Dear design office,

We are a children's gait research group at a university hospital. We need a mobile gait rehabilitation robot: a wheeled walking frame that carries a child and moves both hips and knees through a walking pattern, while the child's steps and a therapist push it along. Our partner clinics will use it, so we plan 60 a year. Our own technicians assemble and repair them with hand tools.

The children are three years and older and weigh up to 50 kg. Thighs measure 240 to 310 mm, knee to ankle 210 to 260 mm, and the hips need 220 to 290 mm between the leg supports. One therapist puts the child in from behind and must reach the pelvis during walking. A child's leg counts as 3 kg at the foot. Hips move from 15 degrees back to 45 forward, knees from straight to 80 degrees, with a stride every three seconds. Toes must not hang during the swing. A child may lean on the arm rest in front with 200 N, and push a foot sideways with 100 N. We log the true joint angles, valid from switch-on.

It works indoors on level floors, passes 850 mm doors with its wheels at any angle, and is at most 1.2 m long when parked. Two people lift it into a van, so 55 kg is the limit. The wheels must lock. Seats and rests must wipe clean. The supply is a 24 V battery; reckon with 90 W on average for 3 hours. Our tablet connects by 2.4 GHz radio, and our accessories clamp on round 32 mm tube.

After the stop is pressed, no single failure may keep the motors powered. The robot will be assessed to IEC 80601-2-78.

Parts and assembly should stay below 9,000 euro each.

---

**What the child asks of the frame**

Three loads size most of this machine: 500 N of child on a seat, a leg that the motors must lift, and 100 N sideways at the foot. The therapist's place behind the child settles the layout.

I consider a post on each side of the hips. With the hips set widest, the drives reach 648 mm across. A 60 mm post and 20 mm of air on each side make 808 mm, which is tight in an 850 mm door, and two lifts would have to run in step. So I put one telescopic column in front and let two arms reach back from its head. Below the trunk support the rear stays open. The arms are 32 x 3 mm steel tube, because the accessories clamp on 32 mm. A leg with its drives and the child's share weighs about 86 N and hangs up to 313 mm behind the crossbar: 27 N m on 1,815 mm³, or 15 MPa.

The base has two 50 x 25 mm rails, 570 mm apart, on four 100 mm castors with a 760 mm wheelbase. Short cross members join the column to the rails. Alone they would twist by about a third of a degree under the child and let the head rock 4 mm, so a bent 35 mm brace runs from each side of the column down to its rail.

**A column that must come down by itself**

The child hangs about 0.3 m behind the lift's line of push. With the carriage's own weight I reckon on 230 N m. At the top of the lift the two guides are 153 mm apart, so each takes 1,500 N. Plain slides at a friction of 0.25 would resist with 750 N. Child and carriage weigh about 76 kg, or 745 N, and would hang there. I want an actuator that only pushes, so that it cannot drive feet into the floor. The guides therefore become two acetal rollers on needle bearings, one behind the inner tube in a collar, the other in a shoe at its foot, against the outer tube's front wall. The bought actuator gives 2,500 N over 280 mm.

This moves the hip axis from 480 to 760 mm above the floor. The shortest leg setting needs 480 mm: 210 thigh, 185 shank, 55 to the tread, 5 plate and 25 sole. The thick sole is deliberate. At the bottom of the lift the knee drive passes 26 mm above the brace's end cover; without the sole it would pass at 1 mm.

The seat needs its own height, since children differ between hip and seat. A second actuator tips a lever that is 100 mm long on its side and 170 mm on the saddle's. A parallel link keeps the saddle level. The worst position needs 500 x 164 / 87 = 940 N, and the actuator gives 1,500 N.

**One drive, four times**

With the brief's longest leg at 45 degrees, the hip lifts 3 kg at 0.625 m (18.4 N m) and about 3.1 kg of machine at 0.35 m (10.6 N m). Times sin 45 that is 20.5 N m. A stride in three seconds leaves the knee about 0.9 s to bend through 80 degrees, which peaks near 140 degrees a second.

A worm gear would hold the leg without current, but the child could not move it, and the group would measure the gearbox instead of the child. I choose a strain wave set of 80 to 1 with a frameless motor of 0.42 N m and 2,400 rpm. That gives 180 degrees a second. The reducer sets the rated torque at 22 N m, and 8 A give 8 x 0.075 x 80 x 0.8 = 38 N m at peak.

The knee needs about 11 N m. A smaller drive there would save weight but add a second set of parts and spares. The cost aim decides: one drive, 240 a year, built from component sets in housings that we turn ourselves.

A crossed roller bearing of 30 x 55 x 10 mm carries each output. With the leg at its longest, 100 N at the sole, 730 mm below the hip, make 73 N m. On a 42 mm roller circle that is about 3.6 kN, against 7.6 kN. For true angles from switch-on, a thin rod runs from the output through the hollow rotor shaft and carries a magnet under an absolute encoder chip.

**Legs that grow**

Each thigh and shank is a bar that slides in a channel-shaped link, with an index plunger that locks every 10 mm and a keeper screw in a closed slot. Sideways force governs, so the thigh bar is 18 mm wide and 20 mm deep across the robot, in 7075 aluminium. The hip link sees about 30 MPa. The hips hang on toothed steel bars that slide in clamps on the arms in 8 mm steps.

A motor at the ankle would add weight where it costs most. Two preloaded springs hold the foot instead: 3.5 mm x 25 N/mm x 15 mm = 1.3 N m before it leaves its middle. A 1 kg shoe and foot, 60 mm ahead of the ankle, pull with 0.6 N m.

**Making sixty a year**

No part justifies an injection mould. The frame's steel is sawn, bent or laser-cut, welded and powder coated. Aluminium is sawn, milled, turned or laser-cut and bent. Plastic covers are printed in ASA, and the head's in PETG, mostly with supports. The arm rest is a routed plywood board under foam and formed artificial leather.

**Power and stopping**

A 25.2 V, 12 Ah pack holds 302 Wh. Two contactors in series feed all motors, and each coil hangs on its own channel. The handset's latching stop is only 13 mm across and sits 0.48 m ahead of the arms' rear ends, too small and too far for a therapist whose hands are at the child's pelvis. So a 40 mm palm stop closes the rear end of the right arm, and each channel runs through a contact in both stops. Its button is pulled out to reset, so a set screw through the arm's wall stands in a groove of its spigot and keeps it in the tube. Its lead lies in the arm's tube, below the post sockets' screws. When the second contactor drops, a resistor across the drive rail brakes the motors, so a raised leg sinks. One cable to each leg carries power and CAN. It bows outward, with slack for the highest and widest hip, and a second loop runs on to the knee.

**Order of work**

The base is welded, then castors, inner column, lift and head follow. The drives are built from their output ends, and each leg is completed on the bench and slid on its arm. Posts, trunk support, tray, handset, palm stop and boxes come last. For service, two screws free a drive's cap; the sleeve keeps its glands and leads in place. A leg slides off its arm once the trunk post's socket, which stands between its clamps, is unscrewed; on the right arm the palm stop's set screw must also be out and the stop drawn from the tube and unplugged.

**Check against the brief**

The changes that I ask for from here on are not yet in the model that follows; all of them hold up its release.

- Child of 50 kg: met by both actuators; lift 745 of 2,500 N, saddle 940 of 1,500 N. The 5 mm seat plate, which overhangs its carrier by up to 116 mm at the rear, is to be tested.
- Leg lengths: met, thigh 210 to 350 mm for 240 to 310, and shank 185 to 295 mm for 210 to 260. Between the leg supports: met, about 190 to 320 mm for 220 to 290.
- Motion: joints and speed met, hip 20 back to 60 forward, knee 0 to 100 degrees, 180 degrees a second. But the 45 degrees forward are missed with long legs: the brief's longest, held straight, reaches the cross member at about 32 degrees of hip; only the rearmost hip setting should clear it at 45, which is to be tested, and even there a shoe can meet the battery box. The column must move forward with its cross members and both boxes; how far has to be worked out with a shoe on the foot, and it costs length and a longer lever on the column's rollers. Torque at the brief's angles isn't shown yet: 20.5 of 22 N m rest on an estimated mass, so the leg must be weighed and the sum done again. A straight leg at its longest setting, held at 60 degrees, needs about 28 N m, above the rated 22; the controller must bar that hold.
- Toes: met by the springs' preload.
- Foot sideways: strength met in the leg's links and bars. The thigh bar's 44.6 N m on 800 mm³ at its screw holes and the shank bar's 24.2 N m on 432 mm³ make 56 MPa each, against about 500 for 7075-T6; the toothed bars' 38 N m on 302 mm³ make 126, against about 340 for C45. The clamps' grip on the arm, which must hold 84 N m, is to be tested. The longest leg gives an estimated 11 mm at 100 N, to be tested.
- Arm rest at 200 N: the board sees about 4 MPa between its posts, and 18 when leaned on at the front edge (200 N x 127 mm on the 1,440 mm³ above its blocks). Birch plywood bears about 30 and meets that, but the parts list must still name it; the grip of its clamped posts is to be tested.
- Access from behind: met once the trunk support's halves are lifted off their posts; below them the pelvis stays in reach.
- Wheel locks, 32 mm tube, radio, wipe-clean seat and rests: met by the four castors' cams, the arms, the 2.4 GHz antenna and closed skins. Bare foam would soak up what a cloth should take off. So a glued hem of artificial leather closes the lowest 15 mm of the trunk pads, which their covers leave open, and the calf pads, which the cuffs' screws pass through, are 5 mm of solid soft silicone.
- True angles from switch-on: met by the output encoders.
- Width: met, 730 of 850 mm with the castors turned outward. Parked length: about 1,010 mm including the cable loops in front, to be worked out again once the boxes have their new place; 190 mm are left for it.
- Mass: met by estimate, 44 of 55 kg.
- Battery: met when new, 302 / 90 = 3.4 h. Ageing will eat that reserve: below 270 Wh the three hours are missed, so a larger pack, with a box to suit, must be worked out.
- Stop: two channels are provided, each through a contact in both stops; to be tested. IEC 80601-2-78: missed until the leg sensors and the finger guards, named below, are worked out; after that the robot is still to be tested to it.
- 9,000 euro: not costed. The single drive, component gear sets, bought actuators and the lack of injection moulds serve it; parts and hours must be added up before release.
- Hand tools: not shown. Bearings, seals and dowel pins are pressed in; whether a hand press is enough must be tried, or we deliver those groups ready pressed.

Some weak spots remain. With long legs a foot can reach the cross member, and the controller limits the stride only from lengths that the therapist enters. Sensors must read the leg bars' lengths and the hips' place on the arms instead, and no leg may be driven without them; the limit must also leave room for the child's shoe, which they cannot read. The thigh bar's two screws hold an estimated 35 N m by friction against a 38 N m peak; the rest falls to the lips of the knee's bracket, which must be tested. The controller must also hold the knee to 5 A, or 24 N m, twice what it needs. With 8 A in both motors a leg would draw 12.4 A through a 12 A plug; the knee's limit brings that down to about 10 A. The saddle linkage and the lift's rod end are open to fingers; guards must close both over their full travel, and the room for them has to be worked out. The lift takes almost a minute over its full stroke.

design.py (build123d, millimetres) builds the pieces and their assembly, and ends with product, the parts list, where each made piece names the folder of its shop programs. Its other words: bodies: what moves as one, the first standing still; joins: how the copies of a body hold; joints: a tree, each at 0 in the pose drawn; stops: copies that meet at the end of a range; loops: pins that close a linkage; couples: gears, screws, belts and cables; followers: pushed along until they touch; rolls: how it runs on the floor; springs: their two ends; cables: drawn only; order: each copy with the way it comes from, and how far; show: about six seconds of the product at work; along: threaded on before the wire is fixed; carries: the load of its use; yearly: how many are made in a year; spec: the ratings, loads, sizes and flows of such a product; drives: what moves each axis; tools: tool points with their payload. Part 1 of 5:

FILE: design.py
"""Mobile gait rehabilitation robot for children: a castor frame with a powered column, a saddle and two powered legs."""

from functools import cache
from math import asin, atan2, cos, degrees, hypot, radians, sin

from build123d import *

# The child faces +x. The right leg is on side -1, the left on side +1.
SIDES = (-1, 1)
PX, NX, PY, NY, PZ, NZ = (1, 0, 0), (-1, 0, 0), (0, 1, 0), (0, -1, 0), (0, 0, 1), (0, 0, -1)
UP = (Align.CENTER, Align.CENTER, Align.MIN)
DOWN = (Align.CENTER, Align.CENTER, Align.MAX)
RIVET_HOLE, CLINCH_HOLE, STUD_HOLE, LID_HOLE, TAPPING_HOLE = 3.2, 4.2, 7, 3.6, 3.2
LEAD_IN, DOWEL_GRIP, BEARING_GRIP, PLASTIC_GRIP = 0.5, 0.02, 0.01, 0.05
DRILL_CONE = 0.3  # the height of a drill's point, as a share of its diameter
PITCH = {3: 0.5, 4: 0.7, 5: 0.8, 6: 1, 8: 1.25}  # ISO metric coarse

# Base
WHEELBASE, TRACK = 760, 570
RAIL_L, RAIL_W, RAIL_H, TUBE_WALL, TUBE_R = 830, 50, 25, 2, 4
RAIL_TOP = 160
RAIL_Z = RAIL_TOP - RAIL_H / 2
CROSS_X = 287
BRACE_D, BRACE_WALL, BRACE_R, BRACE_SLOPE, BRACE_TAIL = 35, 1.5, 150, 39, 128
BRACE_X, BRACE_Z = 272, 380
BRACE_PLATE = (70, 64, 4)
SHOE_X, SHOE_L, SHOE_ARCH, SHOE_W, SHOE_H, SHOE_SCREWS = -186, 170, 49, 56, 39, (13, 154)
SHOE_SWEEP = [(SHOE_ARCH, 31), (89, 10), (135, 0)]  # the hollow edge from the arch down to the rail

# Castors and their rockers
WHEEL_D, WHEEL_W, TRAIL, STEM_D, FORK_W = 100, 28, 30, 24, 46
HOOD_FROM, HOOD_IN, SHELL_SEAM = 38, 2.5, 0.8
ROCKER_Z, ROCKER_HEX, ROCKER_SWING = 146, 8, 20
HUB_T, HUB_Y, HUB_SCREWS = 4, 25.5, (13, 25)
LOOP_L, LOOP_W, LOOP_T, LOOP_START, LOOP_HOLE = 80, 10, 4, 6.5, 4.5
WASHER_D, WASHER_T = 28, 5
# end, side, swivel angle and rocker angle of each castor
CASTORS = [(-1, -1, -62, 12), (1, -1, -12, 0), (-1, 1, -100, -12), (1, 1, -12, 0)]

# Column: heights are measured along it from the floor. Both tubes are EN 10305-5, with the seam in a side wall
COLUMN_X, COLUMN_LEAN = 299, 4
OUTER, OUTER_WALL, OUTER_R, OUTER_FOOT, OUTER_TOP = (80, 60), 3, 5, 25, 481
INNER, INNER_WALL, INNER_R, INNER_FOOT, INNER_TOP = (60, 50), 2.5, 5, 166, 728
COLLAR, COLLAR_REAR, COLLAR_ROOF, COLLAR_IN, COLLAR_SCREW = (92, 72), -55, 10, 20, (15, 10)
SLIDE_H, SLIDE_IN, SLIDE_SCREW = 30, 36, 12
# Carriage and child hang behind the column, and lean it on two rollers: one behind, in the collar, and one ahead, in the shoe.
# At the top of the lift they are 153 apart and carry 1500 N each; rolling, they take under a tenth of the weight that brings the carriage down
GUIDE_ROLLER, GUIDE_ROLLER_PLAY, GUIDE_RELIEF, NEEDLES = (24, 38), 0.5, 1.5, (10, 14, 15)  # needle bearing HK1015
TOP_ROLLER_AT, TOP_PIN_L, FOOT_PIN_L, OUTER_STEP = 474, 60, 50, (11, 21)  # the step in the tube's rear lets the top roller in
GUIDE_PLAY, BORE_PLAY = 0.8, 1  # round a coated tube, and in a tube's bore: more than their tolerance
SEAM_GROOVE, SEAM_GROOVE_R = 1.5, 8  # clears the bead inside a tube
# At the bottom of the lift 25 or more stay for fingers: between head and collar, and under the knee drives of the shortest legs
LIFT_OFF, LIFT_FOOT, LIFT_CLOSED, LIFT_STROKE, LIFT_OUT = -74, 40, 544, 280, 110
LUG_H, LUG_T = 26, 4
DOUBLER = (50, 70, 6)  # takes the lugs' moment to the column's corners
EYE_W, EYE_BORE = 19.6, 10.05
CLIP_AT, TIE_MOUNT_AT, TIE_MOUNT = 436, 382, (20, 50, 8)

# Head, arms and sockets
ARM_Y, ARM_Z, ARM_D, ARM_WALL, ARM_REAR, ARM_FRONT = 222, 703, 32, 3, -300, 216
BAR_X, BAR, COPE_D = 106, 40, ARM_D + 0.1
HEAD_T, HEAD_SKIN, HEAD_GAP, HEAD_SLEEVE_L, BAR_PLAY = 4, 3, 51, 50.6, 0.8
HEAD_SHIM, HEAD_SHIM_FOOT = (60, 88, (HEAD_GAP - INNER[1]) / 2), 639  # its thickness is chosen to fill the gap
HEAD_OUTLINE = [(291, 638, 4), (284, 739, 5), (238, 739, 12), (227, 751, 14), (175, 753, 25), (159, 764, 25), (104, 766, 60), (68, 738, 40),
                (65, 686, 8), (36, 676, 22), (27, 632, 16), (150, 632, 4), (150, 673, 3), (178, 661, 3), (179, 638, 4)]  # x, z, corner radius
HEAD_BOLTS = [(18, 646), (18, 714), (-18, 695)]  # on the column
HEAD_COVER_SCREWS, HEAD_RIBS_TO = [(109, 730), (141, 648)], 762
SOCKET_ROWS = [(0, 29.5, 54), (21, 26.5, 46), (42, 21.5, 2)]  # along the arm, radius, reach toward the head
SOCKET_SCREW, SOCKET_REACH = (42, 10), 65
CAP_H, CAP_IN = 9, 12
PALM_SCREW_IN, PALM_SCREW_L = 10, 4  # from the arm's end; the set screw lies flush with the arm
ACCESSORY_X = 190

# Saddle: a parallelogram under the head
SADDLE_X, SADDLE_LOW, SADDLE_HIGH, SADDLE_ARM, SADDLE_DROOP, SADDLE_CRANK = 40, 427, 474, 170, 9, 100
SADDLE_T, SADDLE_POST_W, SADDLE_BOLTS = 20, 30, [(53, 656), (74, 642)]
LEVER_T, SLEEVE_D, SLEEVE_L = 4, 10, 21
SADDLE_PIN, SADDLE_CLOSED, SADDLE_STROKE = (108, 650), 205, 60
SEAT_RISE, SEAT_T, SEAT_PAD_H, SEAT_SCREWS = 80, 5, 40, (-16, 16)
SEAT_NOSE, SEAT_CHEEK, SEAT_EDGE_R = (16, 0, 26), (-94, 30, 48), 14  # x, y and radius: narrow between the thighs, wide under the sitting bones

# Posts, trunk support and tray
POST, POST_Y, POST_FOOT, POST_PLAY = 14, 192, 660, 0.2
TRUNK_POST_X, TRUNK_POST_TOP, TRAY_POST_X = -155, 843, 39
POST_SOCKET, POST_SOCKET_IN, POST_SOCKET_SCREW = (46, 33, 30), 14, 15.5
POST_INDEX_D, POST_INDEX_DEPTH, POST_INDEX_PITCH, ROD_INDEX_PITCH = 5.2, 4, 10, 15
THUMB_THREAD, THUMB_PIN_D = 12, 5  # the pin of a height or width knob stands in one of the index holes
CROSS_BLOCK, CROSS_BLOCK_NOSE, ROD_OFF, ROD_Z, ROD_L = (58, 30, 32), 17, -26, 796, 136
TRUNK_X, TRUNK_Z, TRUNK_A, TRUNK_B, TRUNK_SEAT = -158, 824, 104, 134, 138  # middle line of the pads, at their rim
TRUNK_PLATE, TRUNK_PLATE_DROP, TRUNK_SHELL_T = (76, 96, 8), 32, 5
ROD_SEAT = (14.1, 24, 5)  # keys the plate to its rod
TRUNK_IN, TRUNK_LAP, TRUNK_SKIN = 30, 18, 1  # a pad's travel inward, and the angle by which its ends pass the middle
TRUNK_RIVET_X, TRUNK_SCREW_Y, PAD_SCREW_HEAD, BELT_W, BELT_T = 28, 34, 2.2, 25, 2
TRUNK_RIVETS = [(s * TRUNK_RIVET_X, 0) for s in SIDES]
TRUNK_SCREWS = [(x * TRUNK_RIVET_X, y * TRUNK_SCREW_Y) for y in SIDES for x in SIDES]
TRAY_Z, TRAY_BOARD_T, TRAY_FOAM_T, TRAY_EDGE_R, TRAY_SKIN = 845, 12, 24, 21, 1
TRAY_LOBE, TRAY_LOBE_R, TRAY_FRONT, TRAY_BACK = (35, 156), 79, 187, 3
TRAY_BLOCK, TRAY_SCREW, TRAY_KNOB = (42, 30, 40), 14.5, 17

# Legs
HIP_X, HIP_Z, DRIVE_Y = -140, 590, 165
THIGH, SHANK, SOLE = 260, 225, 55
THIGH_RANGE, SHANK_RANGE, LENGTH_STEP = (210, 350), (185, 295), 10
HIP_POSE, KNEE_POSE = {-1: 0, 1: 45}, {-1: 6, 1: 62}
HIP_RANGE, KNEE_RANGE, ANKLE_SWING = (-20, 60), (0, 100), 15
CLAMP_X, CLAMP_W, CLAMP_R, CLAMP_LEG, CLAMP_EAR, CLAMP_SLIT, CLAMP_SCREW = 62, 32, 23, (28, 30), (20, 36), 2, 29.5
CHEEK_T, CHEEK_RIM, CHEEK_SCREW_R, CHEEK_ANGLES, CHEEK_BOLT = 2, 1.5, 19.6, (135, 180, 225), -32
RACK, RACK_L, RACK_RISE, RACK_PITCH, RACK_TEETH, RACK_GAP, RACK_DEPTH = 15, 120, 28, 8, 12, 4.2, 4
RACK_LOBE, RACK_SEAT = 14, 2  # a slot in each lobe of the hip plate keys its bar
KNOB_THREAD, KNOB_PIN_D, KNOB_PIN_L, KNOB_TURNS = 10, 4, 3.5, 3  # the wing knob's pin lies in a tooth gap
WIDTH_IN = 24  # how far a leg slides inward
PLATE_R, PLATE_T, PLATE_RECESS = 45, 10, 2.2
LUG_FROM, LUG_TO, LUG_W, LUG_SCREWS, LUG_LIP, LUG_SLOT = 47, 72, 26, (53.5, 66), 4, 18.1
LUG_THREAD, LUG_HOLE = 6, 6.4  # the two screws are tightened to 11 N m
LUG_RELIEF_AT, LUG_RELIEF_D, LUG_RELIEF_DEPTH = (LUG_FROM + LUG_TO) / 2, 17, 0.5  # the thigh bar bears on the two ends of its seat
STOP_R, STOP_D, STOP_L = 40, 6, 16  # pressed flush with the plate
HIP_GUARD_R, KNEE_GUARD_R, GUARD_T, GUARD_GAP, GUARD_SCREW, GUARD_GRIP = 50, 46, 2.4, 0.8, (20.5, 12), 5
LINK_L, LINK_W, LINK_HUB, LINK_T, LINK_COVER_FROM = 138, 34, 56, 7, 70
LINK_CUP, LINK_WALLS_TO = 42, 5  # the channel's walls run on round the hub's screws, past the axis
LINK_COVER_T, HIP_COVER_T = 3, 5
LINK_SCREWS, HIP_LINK_SCREWS = [[(x, y) for x in (-13, 13) for y in rows] for rows in ((-80, -128), (-92, -131))]
BAR_W, THIGH_T, SHANK_T = 18, 20, 12  # the thigh is deep across the robot, against a child's legs that cross
LEG_PLAY, INDEX_AT, INDEX_D, INDEX_TRAVEL = 0.2, 104, 4, 5
KEEPER_D, KEEPER_SLOT, KEEPER_DEPTH = 4, 4.2, 2.5  # a dog screw runs in a closed slot of each bar: it keeps the bar in its link, and takes up its play
THIGH_BAR_TOP, SHANK_BAR_TOP = 255, 217
# The calf lies in an open trough, and the strap shuts round it: girths of 190 to 340
CUFF_R, CUFF_T, CUFF_H, CUFF_WINGS, CUFF_TAIL, CUFF_CORNER, CUFF_OFF, WRAP_T = 45, 4, 62, {-1: 65, 1: 25}, 10, 8, 2, 5
BAND_W, BAND_T, BAND_REACH = 38, 1.5, (-8, -84)  # calf strap
ANKLE_W, ANKLE_T, ANKLE_TOP, ANKLE_PIN, ANKLE_BUSH, ANKLE_SCREWS = 56, 20, 20, 8, 10, [(0, -21), (0, -35)]
# A double-action ankle: each spring waits, preloaded, behind a tappet, and works one way only. The foot leaves its middle at 1.3 N m and meets
# a stop at 2.8; the wire's stress goes from 280 to 590 MPa
SPRING_ARM, LOBE_R, LOBE_ROOM = 15, 8, (24, 13)
TAPPET_HOLE, TAPPET_NOSE, TAPPET_COLLAR, TAPPET_STEM = 9, (8.8, 9), (12.2, 2.5), (7, 8)  # diameter and length
SPRING_D, SPRING_WIRE, SPRING_L, SPRING_FREE, SPRING_COILS = 12, 2.2, 35, 38.5, 10
SPRING_PLUG, SPRING_PLUG_PITCH, SPRING_PLUG_L = 14, 1.5, 8
FOOT_T, FOOT_HEEL, FOOT_TOE, FOOT_W, FOOT_EAR, FOOT_BACK, FOOT_CORNER = 5, -30, 72, 76, (60, 73), (46, 58), 8
RUBBER_T, RUBBER_IN = 25, 4  # the sole brings the shortest leg to the floor
STRAP_T, STRAP_H, STRAP_L, STRAP_R, STRAP_FLAT, STRAP_Z, STRAP_RIVETS = 2, 30, 360, 32, 12, 42, (-8, 8)
TOE_STRAP_X, TOE_STRAP_W, TOE_STRAP_T, TOE_STRAP_RISE, FOOT_SLOT, FOOT_SLOT_IN = 50, 25, 1.5, 22, (30, 5), 10

# Drive: z runs outward from the housing's foot
HOUSING_D, PILOT_D, FOOT_PCD, TIE_PCD = 76, 60, 68, 68
ROLLER = (30, 55, 10)  # crossed roller bearing
ROLLER_SHIM = (48, 59.9, 0.2)  # DIN 988, chosen so that the housing screws nip the outer ring by 0.02 to 0.05
INNER_SHIM = (30, 42, 0.2)  # DIN 988, chosen so that the flexspline's screws nip the inner ring by 0.02 to 0.04
SEAL = (40, 52, 5)  # DIN 3760 lip seal
BALL = (12, 21, 5)  # bearing 6801
ROLLER_Z, OUTPUT_Z, OUTPUT_PCD, OUTPUT_PILOT, CUP_Z, CUP_ROOM = -2, -11, 30, 16, 12, 47
SPLINE_D, SPLINE_W, SPLINE_PCD, TEETH_D, CUP_L, RATIO = 60, 6.5, 54, 43.18, 21.4, 80  # strain wave set, size 17
CUP_BOSS, CUP_BOSS_T, CUP_BORE, CUP_PCD, WAVE_HUB, WAVE_L, WAVE_BORE = 27.2, 3.63, 10, 19, 18.8, 11.1, 8
CUP_HOLE = 5.5  # six M5 at 9 N m hold the cup by friction to 90 N m
SPLINE_Z = CUP_Z + CUP_L
SET_SCREW_Z = SPLINE_Z + 8.8
SPLIT_Z, WALL_Z, FRONT_BALL_Z, STATOR_Z, REAR_BALL_Z, MOTOR_END, SHIELD_END = 37, 46, 48, 59, 81, 83, 88
STATOR_D, STATOR_L, STATOR_BORE, ROTOR_D, ROTOR_BORE, WINDING, LEAD_R, LEAD_ANGLES = 50, 14, 35, 33.8, 26, 4, 21, (170, 190, 210)
CLAMP_RING_T, ENCODER_ROD_D, ENCODER_ROD_Z, ENCODER_ROD_L = 4, 4, 5, 87
MAGNET_D, MAGNET_T, MAGNET_TOP, HOLDER_Z, HOLDER_D, HOLDER_SCREW_Z = 8, 3, 95.5, 86.8, 12, 90.4  # 1.3 under the encoder chip
STANDOFF_R, STANDOFF_ANGLES, STANDOFF_H, BOARD_T, SERVO_D, LED_D, LED_BORE = 22.5, (0, 150, 240), 10, 1.6, 68, 62, 32
HALL_PLUG, LED_FEED, LED_PLUG = (12.5, 20), (27, 335), (24, 330)  # radius and angle on the boards
BUS_NOTCH, BUS_ROW, BUS_SOCKET_L = (7, 19), 25, 13.1  # the corner of a notch on either side of the servo board; an XT30 and a CAN socket face each notch
SERVO_Z = SHIELD_END + STANDOFF_H
LED_Z = SERVO_Z + BOARD_T + STANDOFF_H
COVER_ROOT, COVER_CAP, COVER_L, COVER_BORE, COVER_SCREW_Z = 84, 90, 117, 76.6, 18
COVER_SEAM, SEAM_GAP, CAP_SCREW_Z, CAP_SCREW_SEAT = 73, 0.3, 78, 43  # the cap comes off alone, and bares the sockets
RING_D, RING_T, DISC_D = 68, 3, 44
GLAND_M, GLAND_L, GLAND_Z, GLAND_SEAT, INSERT_D, INSERT_L = 16, 25, 93.5, 46.5, 19, 5.5  # the leads' plugs pass through the inserts
EAR_W, EAR_LIP, EAR_LIP_R, GLAND_BOSS = 27, 2, 41.4, 23  # each gland stands in an ear of the sleeve, whose lips lie behind the cap's wall
HIP_GLANDS, KNEE_GLAND = (-12, 192), {-1: 152, 1: 28}

# Boxes: width, height and depth; in their own frame x runs across, y up and z forward
SHEET, RETURN, LID_SHORT, LID_SCREW_IN = 2, 20, 1, (22, 13)
GASKET_W, GASKET_T = 8, 3  # free size; the box's edge squeezes it to 2
CONTROL, CONTROL_Y, CONTROL_Z, CONTROL_STUDS = (165, 128, 83), -165, 186, (-48, 48)
BATTERY, BATTERY_AT = (160, 180, 64), 232
BATTERY_STUDS = [(x, y) for x in (-18, 18) for y in (-55, 55)]
PACK, PACK_PAD, PACK_PAD_X, PACK_MAT = (134, 135, 40), (30, 120, 10), 48, (120, 36, 3)
LID_PAD = (30, 100, 14)  # free size; the lid squeezes it to 10
PACK_HEAD = (116, 15, 14)  # protection board and terminals
MAIN_BOARD, MAIN_BOARD_Y, MAIN_BOARD_Z = (146, 88), 13, 8
MAIN_HOLES = [*[(x, y) for x in (-68, 68) for y in (-39, 25)], (14, 27)]  # the last stands behind the fuses
PLUGS = {"right leg": (-57, 26), "left leg": (-57, -11), "battery": (22, -8), "lift": (57, 2), "handset": (38, 31), "saddle": (-22, 31)}
HEADERS = {"right leg": (-49, 38), "left leg": (-49, 28), "battery": (23, 38), "lift": (64, -22), "handset": (52, 38), "saddle": (64, 4)}  # on the main board
RADIO_AT = (14, -22)
PLUG_KEYS = {"right leg": 0, "left leg": 0, "battery": 72, "lift": 144, "handset": 216, "saddle": 288}  # angles of the coding keys; both legs hang on one bus
PLUG_L, ANTENNA = 48, (8, 32)
HATCH, HATCH_X, HATCH_Z, HATCH_HOLE, HATCH_SCREWS = (96, 72), -28, 41, (56, 44, 5), [(-40, -20), (-40, 20)]
CATCH_RIVETS, LATCH_RIVETS = [(10, -5), (10, 5)], [(42, 0), (58, 0)]
SWITCH_AT, JACK_AT, BATTERY_GLAND = (0, 58), (45, 58), (-48, 58)
HANDSET, HANDSET_X, HANDSET_TOP = (47, 138, 18), 178, 50


def polar(r, angle, z=0):
    return (r * cos(radians(angle)), r * sin(radians(angle)), z)


def ring(pcd, count, z, start=0):
    return [polar(pcd / 2, start + 360 * k / count, z) for k in range(count)]


def on_column(u, w):
    """x and z of a point that lies u ahead of the column's axis and w up it."""
    lean = radians(COLUMN_LEAN)
    return (COLUMN_X + u * cos(lean) - w * sin(lean), u * sin(lean) + w * cos(lean))


def aim(at, way):
    """A place whose z axis points along way."""
    return Plane(at, z_dir=way).location


def plain(at, along, d, depth, **more):
    """A row of a hole table. More words: blind, ream, sink (the countersink's diameter)."""
    return dict(at=at, along=along, d=d, depth=depth, **more)


def tapped(at, along, m, thread, blind=False, pitch=None):
    pitch = pitch or PITCH[m]
    return dict(at=at, along=along, d=round(m - pitch + 0.01, 1), depth=thread + 1.6 * pitch * blind, tap=m, thread=thread, pitch=pitch, blind=blind)


def cut_holes(table):
    for row in table:
        with Locations(*[aim(p, row["along"]) for p in row["at"]]):
            if row.get("blind") or "tap" not in row:
                Cylinder(row["d"] / 2, row["depth"], align=UP, mode=Mode.SUBTRACT)
            if row.get("blind") and "tap" not in row:
                drill, depth = (round(row["d"] - 0.2, 1), row["depth"] + 0.5) if row.get("ream") else (row["d"], row["depth"])
                Cylinder(drill / 2, depth, align=UP, mode=Mode.SUBTRACT)
                with Locations((0, 0, depth)):  # the drill's point
                    Cone(drill / 2, 0.1, DRILL_CONE * drill, align=UP, mode=Mode.SUBTRACT)
            if "tap" in row:
                Cylinder(row["tap"] / 2, row["thread"], align=UP, mode=Mode.SUBTRACT)
            if "sink" in row:
                Cone(row["sink"] / 2, row["d"] / 2, (row["sink"] - row["d"]) / 2, align=UP, mode=Mode.SUBTRACT)


def lead_in(at, along, d):
    """The chamfer at the mouth of a seat."""
    with Locations(aim(at, along)):
        Cone(d / 2 + LEAD_IN, d / 2, LEAD_IN, align=UP, mode=Mode.SUBTRACT)


def rounded(corners):
    """A face through corners (x, y, radius)."""
    face = Face(Wire.make_polygon([(x, y, 0) for x, y, r in corners]))
    for x, y, r in corners:
        if r:
            face = face.fillet_2d(r, [face.vertices().sort_by_distance((x, y, 0))[0]])
    return face if face.normal_at().Z > 0 else -face


def belted(*circles):
    """The face that a band round circles (x, y, radius) encloses; they are listed counter-clockwise."""
    pairs = list(zip(circles, circles[1:] + circles[:1]))
    ways = [degrees(atan2(b[1] - a[1], b[0] - a[0]) - asin((b[2] - a[2]) / hypot(b[0] - a[0], b[1] - a[1]))) - 90 for a, b in pairs]
    on = lambda c, way: Vector(c[0], c[1]) + Vector(polar(c[2], way))
    edges = []
    for (a, b), way, after in zip(pairs, ways, ways[1:] + ways[:1]):
        edges += [Edge.make_line(on(a, way), on(b, way)), Edge.make_three_point_arc(on(b, way), on(b, way + (after - way) % 360 / 2), on(b, after))]
    return Face(Wire(edges))


def stepped(start, steps, edge, inside=False):
    """A turned profile (diameter, z) from steps (diameter, end), with each free corner broken by edge."""
    way, line = (1 if inside else -1), []
    for k, (d, end) in enumerate(steps):
        free = [not 0 <= n < len(steps) or way * (steps[n][0] - d) > 2 * edge for n in (k - 1, k + 1)]
        line += [(d + 2 * way * edge, start), (d, start + edge)] if free[0] else [(d, start)]
        line += [(d, end - edge), (d + 2 * way * edge, end)] if free[1] else [(d, end)]
        start = end
    return line


def half_section(outside, inside=None):
    """The face that is revolved about z."""
    inside = inside or [(0, outside[0][1]), (0, outside[-1][1])]
    return Face(Wire.make_polygon([(d / 2, 0, z) for d, z in outside + inside[::-1]]))


def channel(width, height, t, r):
    """The section of a bent U that stands on y = 0 and opens upward."""
    inner = rounded([(t - width / 2, height + 1, 0), (t - width / 2, t, r), (width / 2 - t, t, r), (width / 2 - t, height + 1, 0)])
    return rounded([(-width / 2, height, 0), (-width / 2, 0, r + t), (width / 2, 0, r + t), (width / 2, height, 0)]) - inner


def square_tube(size, wall, r):
    corners = lambda less: [(x * (size[0] / 2 - less), y * (size[1] / 2 - less), r - less) for x, y in ((-1, -1), (1, -1), (1, 1), (-1, 1))]
    return rounded(corners(0)) - rounded(corners(wall))


# ---------------------------------------------------------------- base

RAIL_HOLES = [
    plain([(e * WHEELBASE / 2, 0, RAIL_H / 2) for e in SIDES], NZ, STEM_D, RAIL_H),
    plain([(e * WHEELBASE / 2, -RAIL_W / 2, ROCKER_Z - RAIL_Z) for e in SIDES], PY, 10, RAIL_W),
    *[plain([(SHOE_X + x, s * RAIL_W / 2, 0) for x in SHOE_SCREWS], (0, -s, 0), TAPPING_HOLE, TUBE_WALL) for s in SIDES],
]


@cache
def make_rail():
    with BuildPart() as rail:
        extrude(Plane.YZ * square_tube((RAIL_W, RAIL_H), TUBE_WALL, TUBE_R), RAIL_L / 2, both=True)
        cut_holes(RAIL_HOLES)
    return rail.part


CROSS_L = (TRACK - RAIL_W - OUTER[1]) / 2
CROSS_HOLES = [plain([(0, 0, -RAIL_H / 2)], PZ, 5, TUBE_WALL)]  # weld vent


@cache
def make_cross_member():
    with BuildPart() as member:
        extrude(Plane.XZ * square_tube((RAIL_W, RAIL_H), TUBE_WALL, TUBE_R), CROSS_L / 2, both=True)
        cut_holes(CROSS_HOLES)
    return member.part


COLLAR_SPOTS = lambda u, top: [(u, s * COLLAR_SCREW[0], top - COLLAR_SCREW[1]) for s in SIDES]
OUTER_HOLES = [tapped(COLLAR_SPOTS(OUTER[0] / 2, OUTER_TOP), NX, 3, OUTER_WALL)]


@cache
def make_outer_column():
    with BuildPart() as column:
        extrude(Plane.XY.offset(OUTER_FOOT) * square_tube(OUTER, OUTER_WALL, OUTER_R), OUTER_TOP - OUTER_FOOT)
        with Locations((-OUTER[0] / 2, 0, OUTER_TOP)):
            Box(2 * OUTER_STEP[0], OUTER[1], OUTER_STEP[1], align=DOWN, mode=Mode.SUBTRACT)
        cut_holes(OUTER_HOLES)
    return column.part


@cache
def make_brace_plate():
    with BuildPart() as plate:
        with BuildSketch():
            RectangleRounded(*BRACE_PLATE[:2], 5)
        extrude(amount=BRACE_PLATE[2])
    return plate.part


BRACE_LEAD = TRACK / 2 - OUTER[1] / 2 - BRACE_PLATE[2] - BRACE_R
BRACE_FALL = (BRACE_Z - RAIL_TOP - BRACE_D / 2 - BRACE_R * (1 - cos(radians(BRACE_SLOPE)))) / sin(radians(BRACE_SLOPE)) - BRACE_R
BRACE_WAY = Vector(-cos(radians(BRACE_SLOPE)), 0, -sin(radians(BRACE_SLOPE)))


@cache
def make_brace(side):
    """Leaves the column sideways, sweeps back and down, and runs out along the rail."""
    out = Vector(0, side, 0)
    with BuildPart() as brace:
        with BuildLine() as path:
            lead = Line((0, 0, 0), out * BRACE_LEAD)
            turn = TangentArc(lead @ 1, lead @ 1 + (out + BRACE_WAY) * BRACE_R, tangent=out)
            fall = Line(turn @ 1, turn @ 1 + BRACE_WAY * BRACE_FALL)
            level = TangentArc(fall @ 1, fall @ 1 + Vector(BRACE_WAY.Z, 0, -1 - BRACE_WAY.X) * BRACE_R, tangent=BRACE_WAY)
            Line(level @ 1, level @ 1 - Vector(BRACE_TAIL, 0, 0))
        with BuildSketch(Plane.XZ):
            Circle(BRACE_D / 2)
            Circle(BRACE_D / 2 - BRACE_WALL, mode=Mode.SUBTRACT)
        sweep(path=path.wire())
    return brace.part


def make_right_brace():
    return make_brace(-1)


def make_left_brace():
    return make_brace(1)


@cache
def make_brace_shoe():
    """Closes the brace's end; z = 0 is the rail's top."""
    skirt = RAIL_H - 4
    with BuildPart() as shoe:
        extrude(Plane.YZ * rounded([(-SHOE_W / 2, -skirt, 0), (SHOE_W / 2, -skirt, 0), (SHOE_W / 2, SHOE_H, 25), (-SHOE_W / 2, SHOE_H, 25)]), SHOE_L)
        with BuildSketch(Plane.XZ):
            with BuildLine():
                ThreePointArc(*SHOE_SWEEP)
                Polyline(SHOE_SWEEP[-1], (SHOE_L, 0), (SHOE_L, SHOE_H), (SHOE_ARCH, SHOE_H), SHOE_SWEEP[0])
            make_face()
        extrude(amount=SHOE_W, both=True, mode=Mode.SUBTRACT)
        Box(3 * SHOE_L, RAIL_W + 0.4, RAIL_H, align=DOWN, mode=Mode.SUBTRACT)
        with BuildSketch(Plane.YZ.offset(12)):
            SlotCenterToCenter(BRACE_D, BRACE_D + 1.6, rotation=90)
        extrude(amount=SHOE_L, mode=Mode.SUBTRACT)
        with BuildSketch(Plane.YZ.offset(SHOE_ARCH - 25)):  # room for the weld beads
            Rectangle(RAIL_W + 0.4, 30)
        extrude(amount=SHOE_L, mode=Mode.SUBTRACT)
        cut_holes([plain([(x, -SHOE_W / 2, -RAIL_H / 2) for x in SHOE_SCREWS], PY, 4.5, SHOE_W)])
    return shoe.part


@cache
def make_lug_doubler():
    with BuildPart() as plate:
        with BuildSketch():
            RectangleRounded(*DOUBLER[:2], 5)
        extrude(amount=DOUBLER[2])
    return plate.part


@cache
def make_actuator_lug():
    reach = -LIFT_OFF - OUTER[0] / 2 - DOUBLER[2]
    with BuildPart() as lug:
        extrude(rounded([(reach, -LUG_H / 2, 0), (reach, LUG_H / 2, 0), (-12, LUG_H / 2, 11), (-12, -LUG_H / 2, 11)]), LUG_T)
        Hole(3.15)
    return lug.part


CASTOR_WASHER = [(WASHER_D, 0), (WASHER_D, WASHER_T - 2), (WASHER_D - 6, WASHER_T)], [(6.6, 0), (6.6, WASHER_T - 3.4), (13.4, WASHER_T)]


@cache
def make_castor_washer():
    with BuildPart() as washer:
        revolve(half_section(*CASTOR_WASHER), Axis.Z)
    return washer.part


ROCKER_L = 2 * (HUB_Y + HUB_T) - 0.2
ROCKER_HOLES = [tapped([(0, 0, s * ROCKER_L / 2)], (0, 0, -s), 5, 10, blind=True) for s in SIDES]


@cache
def make_rocker_shaft():
    with BuildPart() as shaft:
        with BuildSketch():
            RegularPolygon(ROCKER_HEX / 2, 6, major_radius=False)
        extrude(amount=ROCKER_L / 2, both=True)
        cut_holes(ROCKER_HOLES)
    return shaft.part


HUB_SPOTS = [polar(r, a, HUB_T) for a in (0, 90) for r in HUB_SCREWS]
HUB_HOLES = [tapped(HUB_SPOTS, NZ, 4, HUB_T)]


@cache
def make_rocker_hub():
    with BuildPart() as hub:
        with BuildSketch() as shape:
            Circle(15)
            for angle in (0, 90):
                SlotCenterPoint(polar(HUB_SCREWS[1] / 2, angle)[:2], polar(HUB_SCREWS[1], angle)[:2], LOOP_W + 2)
            fillet([v for v in shape.vertices() if 14.9 < hypot(v.X, v.Y) < 15.1 and max(v.X, v.Y) > 10], 4)
            RegularPolygon(ROCKER_HEX / 2 + 0.08, 6, major_radius=False, mode=Mode.SUBTRACT)
        extrude(amount=HUB_T)
        cut_holes(HUB_HOLES)
    return hub.part


LOOP_SPAN = 2 * (HUB_Y + HUB_T + LOOP_T)
LOOP_HOLES = [plain([(s * LOOP_SPAN / 2, 0, LOOP_L - r) for r in HUB_SCREWS], (-s, 0, 0), LOOP_HOLE, LOOP_T) for s in SIDES]


@cache
def make_rocker_loop():
    with BuildPart() as loop:
        extrude(Plane.XZ * channel(LOOP_SPAN, LOOP_L - LOOP_START, LOOP_T, LOOP_T), LOOP_W / 2, both=True)
        cut_holes(LOOP_HOLES)
    return loop.part


# ---------------------------------------------------------------- column and head

INNER_HOLES = [
    plain([(u, -INNER[1] / 2, w) for u, w in HEAD_BOLTS], PY, SLEEVE_D, INNER[1]),
    *[plain([(s * INNER[0] / 2, 0, INNER_FOOT + SLIDE_SCREW)], (-s, 0, 0), 4.5, INNER_WALL) for s in SIDES],
]


@cache
def make_inner_column():
    with BuildPart() as column:
        extrude(Plane.XY.offset(INNER_FOOT) * square_tube(INNER, INNER_WALL, INNER_R), INNER_TOP - INNER_FOOT)
        cut_holes(INNER_HOLES)
    return column.part


def in_tube(size):
    """The section of what goes into a tube, with a groove for the seam in each side."""
    with BuildSketch() as shape:
        RectangleRounded(*size, 3)
        with Locations(*[(0, s * (size[1] / 2 + SEAM_GROOVE_R - SEAM_GROOVE)) for s in SIDES]):
            Circle(SEAM_GROOVE_R, mode=Mode.SUBTRACT)
    return shape.face()


def spanning(rear, front, width, r):
    """A rounded oblong between two places ahead of the column's axis."""
    return rounded([(u, y * width / 2, r) for u, y in ((rear, -1), (front, -1), (front, 1), (rear, 1))])


ROLLER_SLOT, PIN_HOLE = GUIDE_ROLLER[1] + 2 * GUIDE_ROLLER_PLAY, NEEDLES[0] - 0.03
TOP_ROLLER = (-(INNER[0] + GUIDE_ROLLER[0]) / 2, TOP_ROLLER_AT - OUTER_TOP)  # in the collar
FOOT_ROLLER = ((OUTER[0] - GUIDE_ROLLER[0]) / 2 - OUTER_WALL, -SLIDE_H / 2)  # in the shoe
ROLLER_ROOM = GUIDE_ROLLER[0] / 2 + 1
COLLAR_HOLES = [
    plain(COLLAR_SPOTS(COLLAR[0] / 2, 0), NX, 3.4, (COLLAR[0] - OUTER[0]) / 2),
    plain([(TOP_ROLLER[0], COLLAR[1] / 2, TOP_ROLLER[1])], NY, PIN_HOLE, (COLLAR[1] + TOP_PIN_L) / 2, blind=True, ream=True, sink=NEEDLES[0] + 2 * LEAD_IN),
    plain([(TOP_ROLLER[0], -COLLAR[1] / 2, TOP_ROLLER[1])], PY, 4, (COLLAR[1] - TOP_PIN_L) / 2),  # for a drift
]


def collar_socket():
    return spanning(OUTER_STEP[0] - OUTER[0] / 2 - 5.4, OUTER[0] / 2, OUTER[1] + GUIDE_PLAY, 5.2)


def collar_opening():
    return spanning(-INNER[0] / 2 - GUIDE_RELIEF, INNER[0] / 2 + GUIDE_PLAY, INNER[1] + GUIDE_PLAY, 5.4)


@cache
def make_guide_collar():
    """A cap on the outer column, whose top is z = 0. Its opening guides the inner column at the sides and ahead, and its roller does so behind."""
    outline, socket, opening = spanning(COLLAR_REAR, COLLAR[0] / 2, COLLAR[1], 6), collar_socket(), collar_opening()
    with BuildPart() as collar:
        extrude(Pos(0, 0, -COLLAR_IN) * outline, COLLAR_IN + COLLAR_ROOF)
        extrude(socket, COLLAR_IN, dir=NZ, mode=Mode.SUBTRACT)
        extrude(opening, COLLAR_ROOF, mode=Mode.SUBTRACT)
        with Locations((COLLAR_REAR, 0, TOP_ROLLER[1] + ROLLER_ROOM)):
            Box(OUTER[0], ROLLER_SLOT, OUTER[0], align=DOWN, mode=Mode.SUBTRACT)
        cut_holes(COLLAR_HOLES)
    return collar.part


SLIDE = (OUTER[0] - 2 * OUTER_WALL - BORE_PLAY - GUIDE_RELIEF, OUTER[1] - 2 * OUTER_WALL - BORE_PLAY)
SLIDE_OFF = (BORE_PLAY - GUIDE_RELIEF) / 2  # the shoe's front stands back from the tube
INNER_BORE = [v - 2 * INNER_WALL - GUIDE_PLAY for v in INNER]
SLIDE_HOLES = [
    plain([(-4, 0, SLIDE_IN)], NZ, 12, SLIDE_IN + SLIDE_H),  # vent
    *[tapped([(s * INNER_BORE[0] / 2, 0, SLIDE_SCREW)], (-s, 0, 0), 4, 11, blind=True) for s in SIDES],
    plain([(FOOT_ROLLER[0], SLIDE[1] / 2, FOOT_ROLLER[1])], NY, PIN_HOLE, SLIDE[1], ream=True, sink=NEEDLES[0] + 2 * LEAD_IN),
]


def slide_outline():
    return Pos(SLIDE_OFF, 0) * in_tube(SLIDE)


def roller_pocket():
    return spanning(FOOT_ROLLER[0] - ROLLER_ROOM - 5, OUTER[0] / 2 + 5, ROLLER_SLOT, 5.5)


@cache
def make_slide_shoe():
    body, spigot, pocket = slide_outline(), in_tube(INNER_BORE), roller_pocket()
    with BuildPart() as shoe:
        extrude(body, SLIDE_H, dir=NZ)
        chamfer(shoe.edges().group_by(Axis.Z)[0], 2 * LEAD_IN)
        extrude(spigot, SLIDE_IN, dir=PZ)
        extrude(Pos(0, 0, FOOT_ROLLER[1] + ROLLER_ROOM) * pocket, SLIDE_H, dir=NZ, mode=Mode.SUBTRACT)
        cut_holes(SLIDE_HOLES)
    return shoe.part


NEEDLE_SEAT = GUIDE_ROLLER[1] / 2 - NEEDLES[2] - LEAD_IN  # from the roller's middle
COLUMN_ROLLER = (stepped(-GUIDE_ROLLER[1] / 2, [(GUIDE_ROLLER[0], GUIDE_ROLLER[1] / 2)], LEAD_IN),
                 stepped(-GUIDE_ROLLER[1] / 2, [(NEEDLES[1] - PLASTIC_GRIP, -NEEDLE_SEAT), (NEEDLES[0] + 2, NEEDLE_SEAT), (NEEDLES[1] - PLASTIC_GRIP, GUIDE_ROLLER[1] / 2)], 0.3, inside=True))


@cache
def make_column_roller():
    with BuildPart() as roller:
        revolve(half_section(*COLUMN_ROLLER), Axis.Z)
    return roller.part


LIFT_TOP = LIFT_FOOT + LIFT_CLOSED + LIFT_OUT
HEAD_PINS = [on_column(LIFT_OFF, LIFT_TOP), SADDLE_PIN, *SADDLE_BOLTS]
HEAD_THROUGH = [on_column(*p) for p in HEAD_BOLTS] + HEAD_PINS


def from_bar(points):
    """The head's pieces have their origin on the crossbar."""
    return [(p[0] - BAR_X, p[1] - ARM_Z, *p[2:]) for p in points]


@cache
def make_head_plate():
    with BuildPart() as plate:
        with BuildSketch():
            add(rounded(from_bar(HEAD_OUTLINE)))
            with Locations((0, -BAR_PLAY / 2)):  # the plate rests on the bar when it is welded
                RectangleRounded(BAR + BAR_PLAY, BAR + BAR_PLAY, TUBE_R, mode=Mode.SUBTRACT)
            with Locations(*from_bar(HEAD_THROUGH)):
                Circle(3.2, mode=Mode.SUBTRACT)
            with Locations(*from_bar(HEAD_COVER_SCREWS)):
                Circle(2.25, mode=Mode.SUBTRACT)
        extrude(amount=HEAD_T)
    return plate.part


@cache
def make_head_cover():
    outline = rounded(from_bar(HEAD_OUTLINE))
    with BuildPart() as cover:
        with BuildSketch():
            add(outline)
            add(Face(outline.outer_wire().offset_2d(-HEAD_SKIN)), mode=Mode.SUBTRACT)
            Polygon(*from_bar([(0, 695), (250, 695), (250, 644), (320, 644), (320, 800), (0, 800)]), align=None, mode=Mode.INTERSECT)
            with Locations(*from_bar(HEAD_COVER_SCREWS)):
                Circle(4.5)
            for x, z in HEAD_COVER_SCREWS:  # a rib from each boss up to the skin
                with Locations(*from_bar([(x, (z + HEAD_RIBS_TO) / 2)])):
                    Rectangle(HEAD_SKIN, HEAD_RIBS_TO - z + 2)
            with Locations(*from_bar(HEAD_COVER_SCREWS)):
                Circle(TAPPING_HOLE / 2, mode=Mode.SUBTRACT)
        extrude(amount=HEAD_SLEEVE_L)
    return cover.part


@cache
def make_head_shim():
    """Pushed down between column and head plate, astride the sleeves; x runs ahead, and y up the column."""
    width, height, t = HEAD_SHIM
    with BuildPart() as shim:
        with BuildSketch():
            with Locations((0, HEAD_SHIM_FOOT + height / 2)):
                RectangleRounded(width, height, 2)
            for u, w in HEAD_BOLTS[1:]:
                SlotCenterPoint((u, HEAD_SHIM_FOOT), (u, w), SLEEVE_D + 1, mode=Mode.SUBTRACT)
        extrude(amount=t)
    return shim.part


CROSSBAR_HOLES = [plain([(x * SOCKET_SCREW[1], s * (ARM_Y - SOCKET_SCREW[0]), BAR / 2) for x in SIDES for s in SIDES], NZ, TAPPING_HOLE, TUBE_WALL)]


@cache
def make_crossbar():
    with BuildPart() as bar:
        extrude(Plane.XZ * square_tube((BAR, BAR), TUBE_WALL, TUBE_R), ARM_Y, both=True)
        with BuildSketch(Plane.YZ):  # coped for the arms
            with Locations(*[(s * ARM_Y, 0) for s in SIDES]):
                Circle(COPE_D / 2)
        extrude(amount=BAR, both=True, mode=Mode.SUBTRACT)
        cut_holes(CROSSBAR_HOLES)
    return bar.part


POST_SEATS = (TRUNK_POST_X - 2 * POST_SOCKET_SCREW, TRUNK_POST_X, TRAY_POST_X)  # on the rearmost, a tall child's legs hang further from the cross member
ARM_HOLES = [tapped(sorted({(x + s * POST_SOCKET_SCREW, ARM_D / 2, 0) for x in POST_SEATS for s in SIDES}), NY, 5, ARM_D),  # both walls in one pass
             tapped([(ARM_REAR + PALM_SCREW_IN, ARM_D / 2, 0)], NY, 3, ARM_WALL + 0.2)]  # for the palm stop; the left arm's cap shuts it


@cache
def make_arm():
    with BuildPart() as arm:
        with BuildSketch(Plane.YZ.offset(ARM_REAR)):
            Circle(ARM_D / 2)
            Circle(ARM_D / 2 - ARM_WALL, mode=Mode.SUBTRACT)
        extrude(amount=ARM_FRONT - ARM_REAR)
        cut_holes(ARM_HOLES)
    return arm.part


@cache
def make_arm_socket():
    """Half of the tapered sleeve round the joint of arm and crossbar; z runs along the arm, x toward the head."""
    with BuildPart() as socket:
        for z, r, reach in SOCKET_ROWS:
            with BuildSketch(Plane.XY.offset(z)):
                SlotCenterPoint((reach / 2, 0), (reach, 0), 2 * r)
        loft()
        Cylinder(ARM_D / 2 + 0.3, 3 * BAR, mode=Mode.SUBTRACT)
        with BuildSketch(Plane.YZ.offset(-1)):
            RectangleRounded(BAR + 0.6, BAR + 0.6, TUBE_R)
        extrude(amount=3 * BAR, mode=Mode.SUBTRACT)
        with BuildSketch():  # room for the weld beads
            Circle(ARM_D / 2 + 4.5)
            with Locations((8.5, 0)):
                RectangleRounded(26, BAR + 6, 2)
        extrude(amount=BAR / 2 + 4.5, mode=Mode.SUBTRACT)
        split(bisect_by=Plane.YZ.offset(SOCKET_REACH), keep=Keep.BOTTOM)
        for s in SIDES:
            cut_holes([plain([(SOCKET_SCREW[0], 0, SOCKET_SCREW[1])], (0, s, 0), 4.5, BAR), plain([(SOCKET_SCREW[0], s * (BAR / 2 + 5), SOCKET_SCREW[1])], (0, s, 0), 8.5, 10)])
    return socket.part


ARM_CAP = [*stepped(-CAP_IN, [(ARM_D - 2 * ARM_WALL - 0.2, 0), (ARM_D, CAP_H)], 0.5)[:-2], (ARM_D, CAP_H - 4), (ARM_D - 2, CAP_H - 1.5), (ARM_D - 8, CAP_H)]


@cache
def make_arm_cap():
    with BuildPart() as cap:
        revolve(half_section(ARM_CAP), Axis.Z)
    return cap.part


LEAD_CAP_HOLES = [plain([(0, 0, CAP_H)], NZ, 6, CAP_IN + CAP_H, sink=8)]


@cache
def make_lead_cap():
    """An arm cap that lets the palm stop's lead out."""
    with BuildPart() as cap:
        add(make_arm_cap())
        cut_holes(LEAD_CAP_HOLES)
        lead_in((0, 0, -CAP_IN), PZ, 6)
    return cap.part


# ---------------------------------------------------------------- saddle

SADDLE_SPAN = SADDLE_HIGH - SADDLE_LOW
SADDLE_END = polar(SADDLE_ARM, 180 + SADDLE_DROOP)[:2]
SADDLE_POST_BOLTS = [(x - SADDLE_X, z - SADDLE_LOW) for x, z in SADDLE_BOLTS]
PIVOT_HOLES = plain([(0, y, SADDLE_T) for y in (0, SADDLE_SPAN)], NZ, SLEEVE_D, SADDLE_T, ream=True)
SADDLE_POST_HOLES = [PIVOT_HOLES, plain([(x, y, SADDLE_T) for x, y in SADDLE_POST_BOLTS], NZ, SLEEVE_D, SADDLE_T, ream=True)]


@cache
def make_saddle_post():
    w = SADDLE_POST_W / 2
    with BuildPart() as post:
        extrude(rounded([(-w, -w - 3, 14), (w, -w - 3, 14), (w, 180, 20), (45, 207, 10), (45, 226, 10), (20, 241, 10), (-3, 241, 8), (-w, 205, 30)]), SADDLE_T)
        cut_holes(SADDLE_POST_HOLES)
    return post.part


@cache
def make_saddle_lever():
    with BuildPart() as lever:
        with BuildSketch():
            add(belted((*SADDLE_END, 12), (-4, -22, 24), (SADDLE_CRANK, 0, 12), (0, 0, 16)))
            with Locations(SADDLE_END, (0, 0), (SADDLE_CRANK, 0)):
                Circle(3.1, mode=Mode.SUBTRACT)
        extrude(amount=LEVER_T)
    return lever.part


@cache
def make_saddle_link():
    with BuildPart() as link:
        with BuildSketch():
            SlotCenterPoint((-SADDLE_ARM / 2, 0), (0, 0), 24)
            with Locations((-SADDLE_ARM, 0), (0, 0)):
                Circle(3.1, mode=Mode.SUBTRACT)
        extrude(amount=LEVER_T)
    return link.part


CARRIER_HOLES = [PIVOT_HOLES, tapped([(x, SEAT_RISE, SADDLE_T / 2) for x in SEAT_SCREWS], NY, 5, 12.5, blind=True)]


@cache
def make_saddle_carrier():
    with BuildPart() as carrier:
        extrude(rounded([(-13, -14, 12), (13, -14, 12), (13, 50, 12), (24, 62, 6), (24, SEAT_RISE, 2), (-24, SEAT_RISE, 2), (-24, 62, 6), (-13, 50, 12)]), SADDLE_T)
        cut_holes(CARRIER_HOLES)
    return carrier.part


SEAT_HOLES = [plain([(x, 0, SEAT_T) for x in SEAT_SCREWS], NZ, 5.5, SEAT_T, sink=11.2)]


def seat_outline(less=0):
    x, y, r = SEAT_CHEEK
    return belted((*SEAT_NOSE[:2], SEAT_NOSE[2] - less), (x, y, r - less), (x, -y, r - less))


@cache
def make_seat_plate():
    with BuildPart() as plate:
        extrude(seat_outline(2), SEAT_T, dir=PZ)
        cut_holes(SEAT_HOLES)
    return plate.part


@cache
def make_saddle_pad():
    with BuildPart() as pad:
        extrude(seat_outline(), SEAT_PAD_H, dir=PZ, taper=3)
        fillet(pad.edges().group_by(Axis.Z)[-1], SEAT_EDGE_R)
    return pad.part


# ---------------------------------------------------------------- posts, trunk support and tray

POST_HOLE = POST + POST_PLAY
POST_MOUTH = POST_HOLE + 4 * LEAD_IN  # the countersink that leads a bar into a square hole
POST_SOCKET_HOLES = [
    plain([(0, 0, POST_SOCKET[2] / 2)], NZ, POST, POST_SOCKET[2], sink=POST_MOUTH),
    plain([(s * POST_SOCKET_SCREW, -POST_SOCKET_IN, 0) for s in SIDES], PY, 5.5, POST_SOCKET[1]),
    tapped([(0, -POST_SOCKET_IN, 0)], PY, 6, POST_SOCKET_IN - POST_HOLE / 2),
]


@cache
def make_post_socket():
    """The post stands on the origin; the arm lies toward +y."""
    with BuildPart() as socket:
        with Locations((0, POST_SOCKET[1] / 2 - POST_SOCKET_IN, 0)):
            Box(*POST_SOCKET)
        fillet(socket.edges().filter_by(Axis.X).group_by(Axis.Y)[0], 4)
        with Locations(aim((0, ARM_Y - POST_Y, 0), PX)):
            Cylinder(ARM_D / 2, POST_SOCKET[0], mode=Mode.SUBTRACT)
        Box(POST_HOLE, POST_HOLE, POST_SOCKET[2], mode=Mode.SUBTRACT)
        cut_holes(POST_SOCKET_HOLES)
    return socket.part


def post(length, holes=()):
    with BuildPart() as bar:
        Box(POST, POST, length, align=UP)
        cut_holes(holes)
    return bar.part


TRUNK_POST_HOLES = [plain([(POST / 2, 0, ROD_Z - POST_FOOT + POST_INDEX_PITCH * k) for k in range(-5, 4)], NX, POST_INDEX_D, POST_INDEX_DEPTH, blind=True)]


@cache
def make_trunk_post():
    return post(TRUNK_POST_TOP - POST_FOOT, TRUNK_POST_HOLES)

@cache
def make_tray_post():
    return post(TRAY_Z - POST_FOOT)


CROSS_BLOCK_HOLES = [
    plain([(0, 0, -CROSS_BLOCK[2] / 2)], PZ, POST, CROSS_BLOCK[2], sink=POST_MOUTH),
    plain([(ROD_OFF, CROSS_BLOCK[1] / 2, 0)], NY, POST, CROSS_BLOCK[1], sink=POST_MOUTH),
    tapped([(ROD_OFF, 0, CROSS_BLOCK[2] / 2)], NZ, 8, (CROSS_BLOCK[2] - POST_HOLE) / 2),
    tapped([(CROSS_BLOCK_NOSE, 0, 0)], NX, 8, CROSS_BLOCK_NOSE - POST_HOLE / 2),
]


@cache
def make_cross_block():
    with BuildPart() as block:
        with Locations((CROSS_BLOCK_NOSE - CROSS_BLOCK[0] / 2, 0, 0)):
            Box(*CROSS_BLOCK)
        fillet(block.edges().filter_by(Axis.Z), 2)
        Box(POST_HOLE, POST_HOLE, CROSS_BLOCK[2], mode=Mode.SUBTRACT)
        with Locations((ROD_OFF, 0, 0)):
            Box(POST_HOLE, CROSS_BLOCK[1], POST_HOLE, mode=Mode.SUBTRACT)
        cut_holes(CROSS_BLOCK_HOLES)
    return block.part


ROD_Y = TRUNK_SEAT + TRUNK_SHELL_T + TRUNK_PLATE[2] - ROD_SEAT[2]
ROD_STOP = POST_Y + CROSS_BLOCK[1] / 2 + TRUNK_IN + 2.75 - ROD_Y
ROD_HOLES = [tapped([(0, 0, 0)], PZ, 6, 11, blind=True), tapped([(0, -POST / 2, ROD_STOP)], PY, 3, 7, blind=True),
             plain([(0, POST / 2, POST_Y - ROD_Y + ROD_INDEX_PITCH * k) for k in range(-1, 6)], NY, POST_INDEX_D, POST_INDEX_DEPTH, blind=True)]


@cache
def make_side_rod():
    with BuildPart() as rod:
        Box(POST, POST, ROD_L, align=UP)
        cut_holes(ROD_HOLES)
    return rod.part


TRUNK_PLATE_HOLES = [plain([(*p, TRUNK_PLATE[2]) for p in at], NZ, d, TRUNK_PLATE[2]) for at, d in ((TRUNK_RIVETS, RIVET_HOLE), (TRUNK_SCREWS, 4.5), ([(0, TRUNK_PLATE_DROP)], 6.6))]


def rod_seat():
    return (Pos(0, TRUNK_PLATE_DROP) * RectangleRounded(*ROD_SEAT[:2], 4, mode=Mode.PRIVATE)).face()


@cache
def make_trunk_plate():
    seat = rod_seat()
    with BuildPart() as plate:
        with BuildSketch():
            RectangleRounded(*TRUNK_PLATE[:2], 8)
        extrude(amount=TRUNK_PLATE[2])
        extrude(Pos(0, 0, TRUNK_PLATE[2]) * seat, ROD_SEAT[2], dir=NZ, mode=Mode.SUBTRACT)
        cut_holes(TRUNK_PLATE_HOLES)
    return plate.part


TRUNK_SHELL_HOLES = [tapped([(*p, TRUNK_SHELL_T) for p in TRUNK_SCREWS], NZ, 4, TRUNK_SHELL_T)]


@cache
def make_trunk_shell():
    """The pad's back. Four screws from outside hold it on the plate, so that the pad comes off for cleaning."""
    with BuildPart() as shell:
        with BuildSketch():
            RectangleRounded(*TRUNK_PLATE[:2], 8)
            for at, d in ((TRUNK_RIVETS, 7), ([(0, TRUNK_PLATE_DROP)], 13)):
                with Locations(*at):
                    Circle(d / 2, mode=Mode.SUBTRACT)
        extrude(amount=TRUNK_SHELL_T)
        cut_holes(TRUNK_SHELL_HOLES)
    return shell.part


def trunk_line(angle):
    """A point of the pads' middle line, and the outward way there."""
    full, c, s = 2.6, cos(radians(angle)), sin(radians(angle))
    r = (abs(c / TRUNK_A) ** full + abs(s / TRUNK_B) ** full) ** (-1 / full)
    lean = lambda v, half: (1 if v > 0 else -1) * abs(v / half) ** (full - 1) / half
    return Vector(r * c, r * s, 0), Vector(lean(c, TRUNK_A), lean(s, TRUNK_B), 0).normalized()


TRUNK_THICK, TRUNK_HEM = 40, -104
TRUNK_FLANK = [(20, 0), (20, -14), (15, -14), (15.5, -60), (13.5, -90), (12, TRUNK_HEM)]  # control points: outward, up
TRUNK_SECTION = [[(-20, 0), (-20, 24), (20, 24), (20, 0)], TRUNK_FLANK, [(12, TRUNK_HEM), (10, -124), (-10, -124), (-12, TRUNK_HEM)], [(-r, z) for r, z in TRUNK_FLANK[::-1]]]


@cache
def trunk_bolster(less):
    """Half of the padded ring: a rolled rim, and pleats on the child's side. Its ends thin out to flaps, one outside and one inside, that slide over the other half's."""
    sections, count = [], 49
    for k in range(count):
        angle = 90 + (90 + TRUNK_LAP - 0.5 * less * (k in (0, count - 1))) * (2 * k / (count - 1) - 1)
        middle, out = trunk_line(angle)
        share, side = min(1, max(0.3, 0.47 + (90 - abs(angle - 90)) / 72)), (1 if angle < 90 else -1)
        pleat, lap = share ** 2 * cos(radians(90 * k)), side * (1 - share) * TRUNK_THICK / 2
        thick = lambda r: r * share * (1 + (0.13 if r < 0 else 0.03) * pleat) - less * r / abs(r)
        high = lambda z: z * (min(1, 0.3 + share) + 0.07 * pleat) - 1.3 * less if z > 0 else TRUNK_HEM + share * (z - TRUNK_HEM) + 1.3 * less if z < TRUNK_HEM else z
        sections.append(Wire([Edge.make_bezier(*[middle + out * (thick(r) + lap) + Vector(0, 0, high(z)) for r, z in row]) for row in TRUNK_SECTION]))
    return Solid.make_loft(sections)


@cache
def trunk_cushion(less):
    """The bolster, with a flat for its shell."""
    with BuildPart() as cushion:
        add(trunk_bolster(less))
        top = ROD_Z - TRUNK_PLATE_DROP + TRUNK_PLATE[1] / 2 + 3 - TRUNK_Z
        seat = rounded([(TRUNK_SEAT - less, top + less, 2 + less), (TRUNK_SEAT - less, top - 150, 0), (TRUNK_SEAT + 40, top - 150, 0), (TRUNK_SEAT + 40, top + less, 0)])
        extrude(Plane.YZ * seat, 100, both=True, mode=Mode.SUBTRACT)
    return cushion.part


def make_trunk_pad():
    return trunk_cushion(TRUNK_SKIN)


@cache
def trunk_leather(keep):
    with BuildPart() as cover:
        add(trunk_cushion(0))
        add(make_trunk_pad(), mode=Mode.SUBTRACT)
        split(bisect_by=Plane.XY.offset(TRUNK_HEM), keep=keep)
    return cover.part


def make_trunk_cover():
    """Artificial leather, drawn over the foam and bonded to it."""
    return trunk_leather(Keep.TOP)


def make_trunk_hem():
    """Closes the pad's lower edge, from the cover's end down."""
    return trunk_leather(Keep.BOTTOM)


TRAY_BLOCK_HOLES = [
    plain([(0, 0, -TRAY_BLOCK[2])], PZ, POST, TRAY_BLOCK[2], sink=POST_MOUTH),
    plain([(s * TRAY_SCREW, 0, 0) for s in SIDES], NZ, 5.5, TRAY_BLOCK[2]),
    tapped([(0, -TRAY_BLOCK[1] / 2, -TRAY_KNOB)], PY, 6, (TRAY_BLOCK[1] - POST_HOLE) / 2),
]


@cache
def make_tray_block():
    with BuildPart() as block:
        Box(*TRAY_BLOCK, align=DOWN)
        fillet(block.edges().filter_by(Axis.Z), 2)
        Box(POST_HOLE, POST_HOLE, TRAY_BLOCK[2], align=DOWN, mode=Mode.SUBTRACT)
        cut_holes(TRAY_BLOCK_HOLES)
    return block.part


def tray_outline(grow=0):
    """A kidney of four tangent arcs: two lobes, the front and the hollow for the child."""
    (x, y), r = TRAY_LOBE, TRAY_LOBE_R
    touch = []
    for apex, way in ((TRAY_FRONT, 1), (TRAY_BACK, -1)):
        gap = apex - x - way * r
        centre = x - (y * y - gap * gap) / (2 * gap)
        touch.append(Vector(x, y) + Vector(x - centre, y).normalized() * way * (r + grow))
    flip = lambda p: Vector(p.X, -p.Y)
    (front, back), tip = touch, Vector(x, y + r + grow)
    arcs = [(flip(front), (TRAY_FRONT + grow, 0), front), (front, tip, back), (back, (TRAY_BACK - grow, 0), flip(back)), (flip(back), flip(tip), flip(front))]
    return Face(Wire([Edge.make_three_point_arc(*a) for a in arcs]))


TRAY_NUTS = [(TRAY_POST_X + x * TRAY_SCREW, s * POST_Y, TRAY_BOARD_T) for s in SIDES for x in SIDES]
TRAY_HOLES = [plain(TRAY_NUTS, NZ, 6.5, TRAY_BOARD_T)]


@cache
def make_tray_board():
    with BuildPart() as board:
        extrude(tray_outline(), TRAY_BOARD_T, dir=PZ)
        cut_holes(TRAY_HOLES)
    return board.part


def cushion(grow, low):
    with BuildPart() as block:
        extrude(Pos(0, 0, low) * tray_outline(grow), TRAY_FOAM_T + grow - low, dir=PZ)
        fillet(block.edges().group_by(Axis.Z)[-1], TRAY_EDGE_R + grow)
    return block.part


@cache
def make_tray_foam():
    return cushion(0, 0)
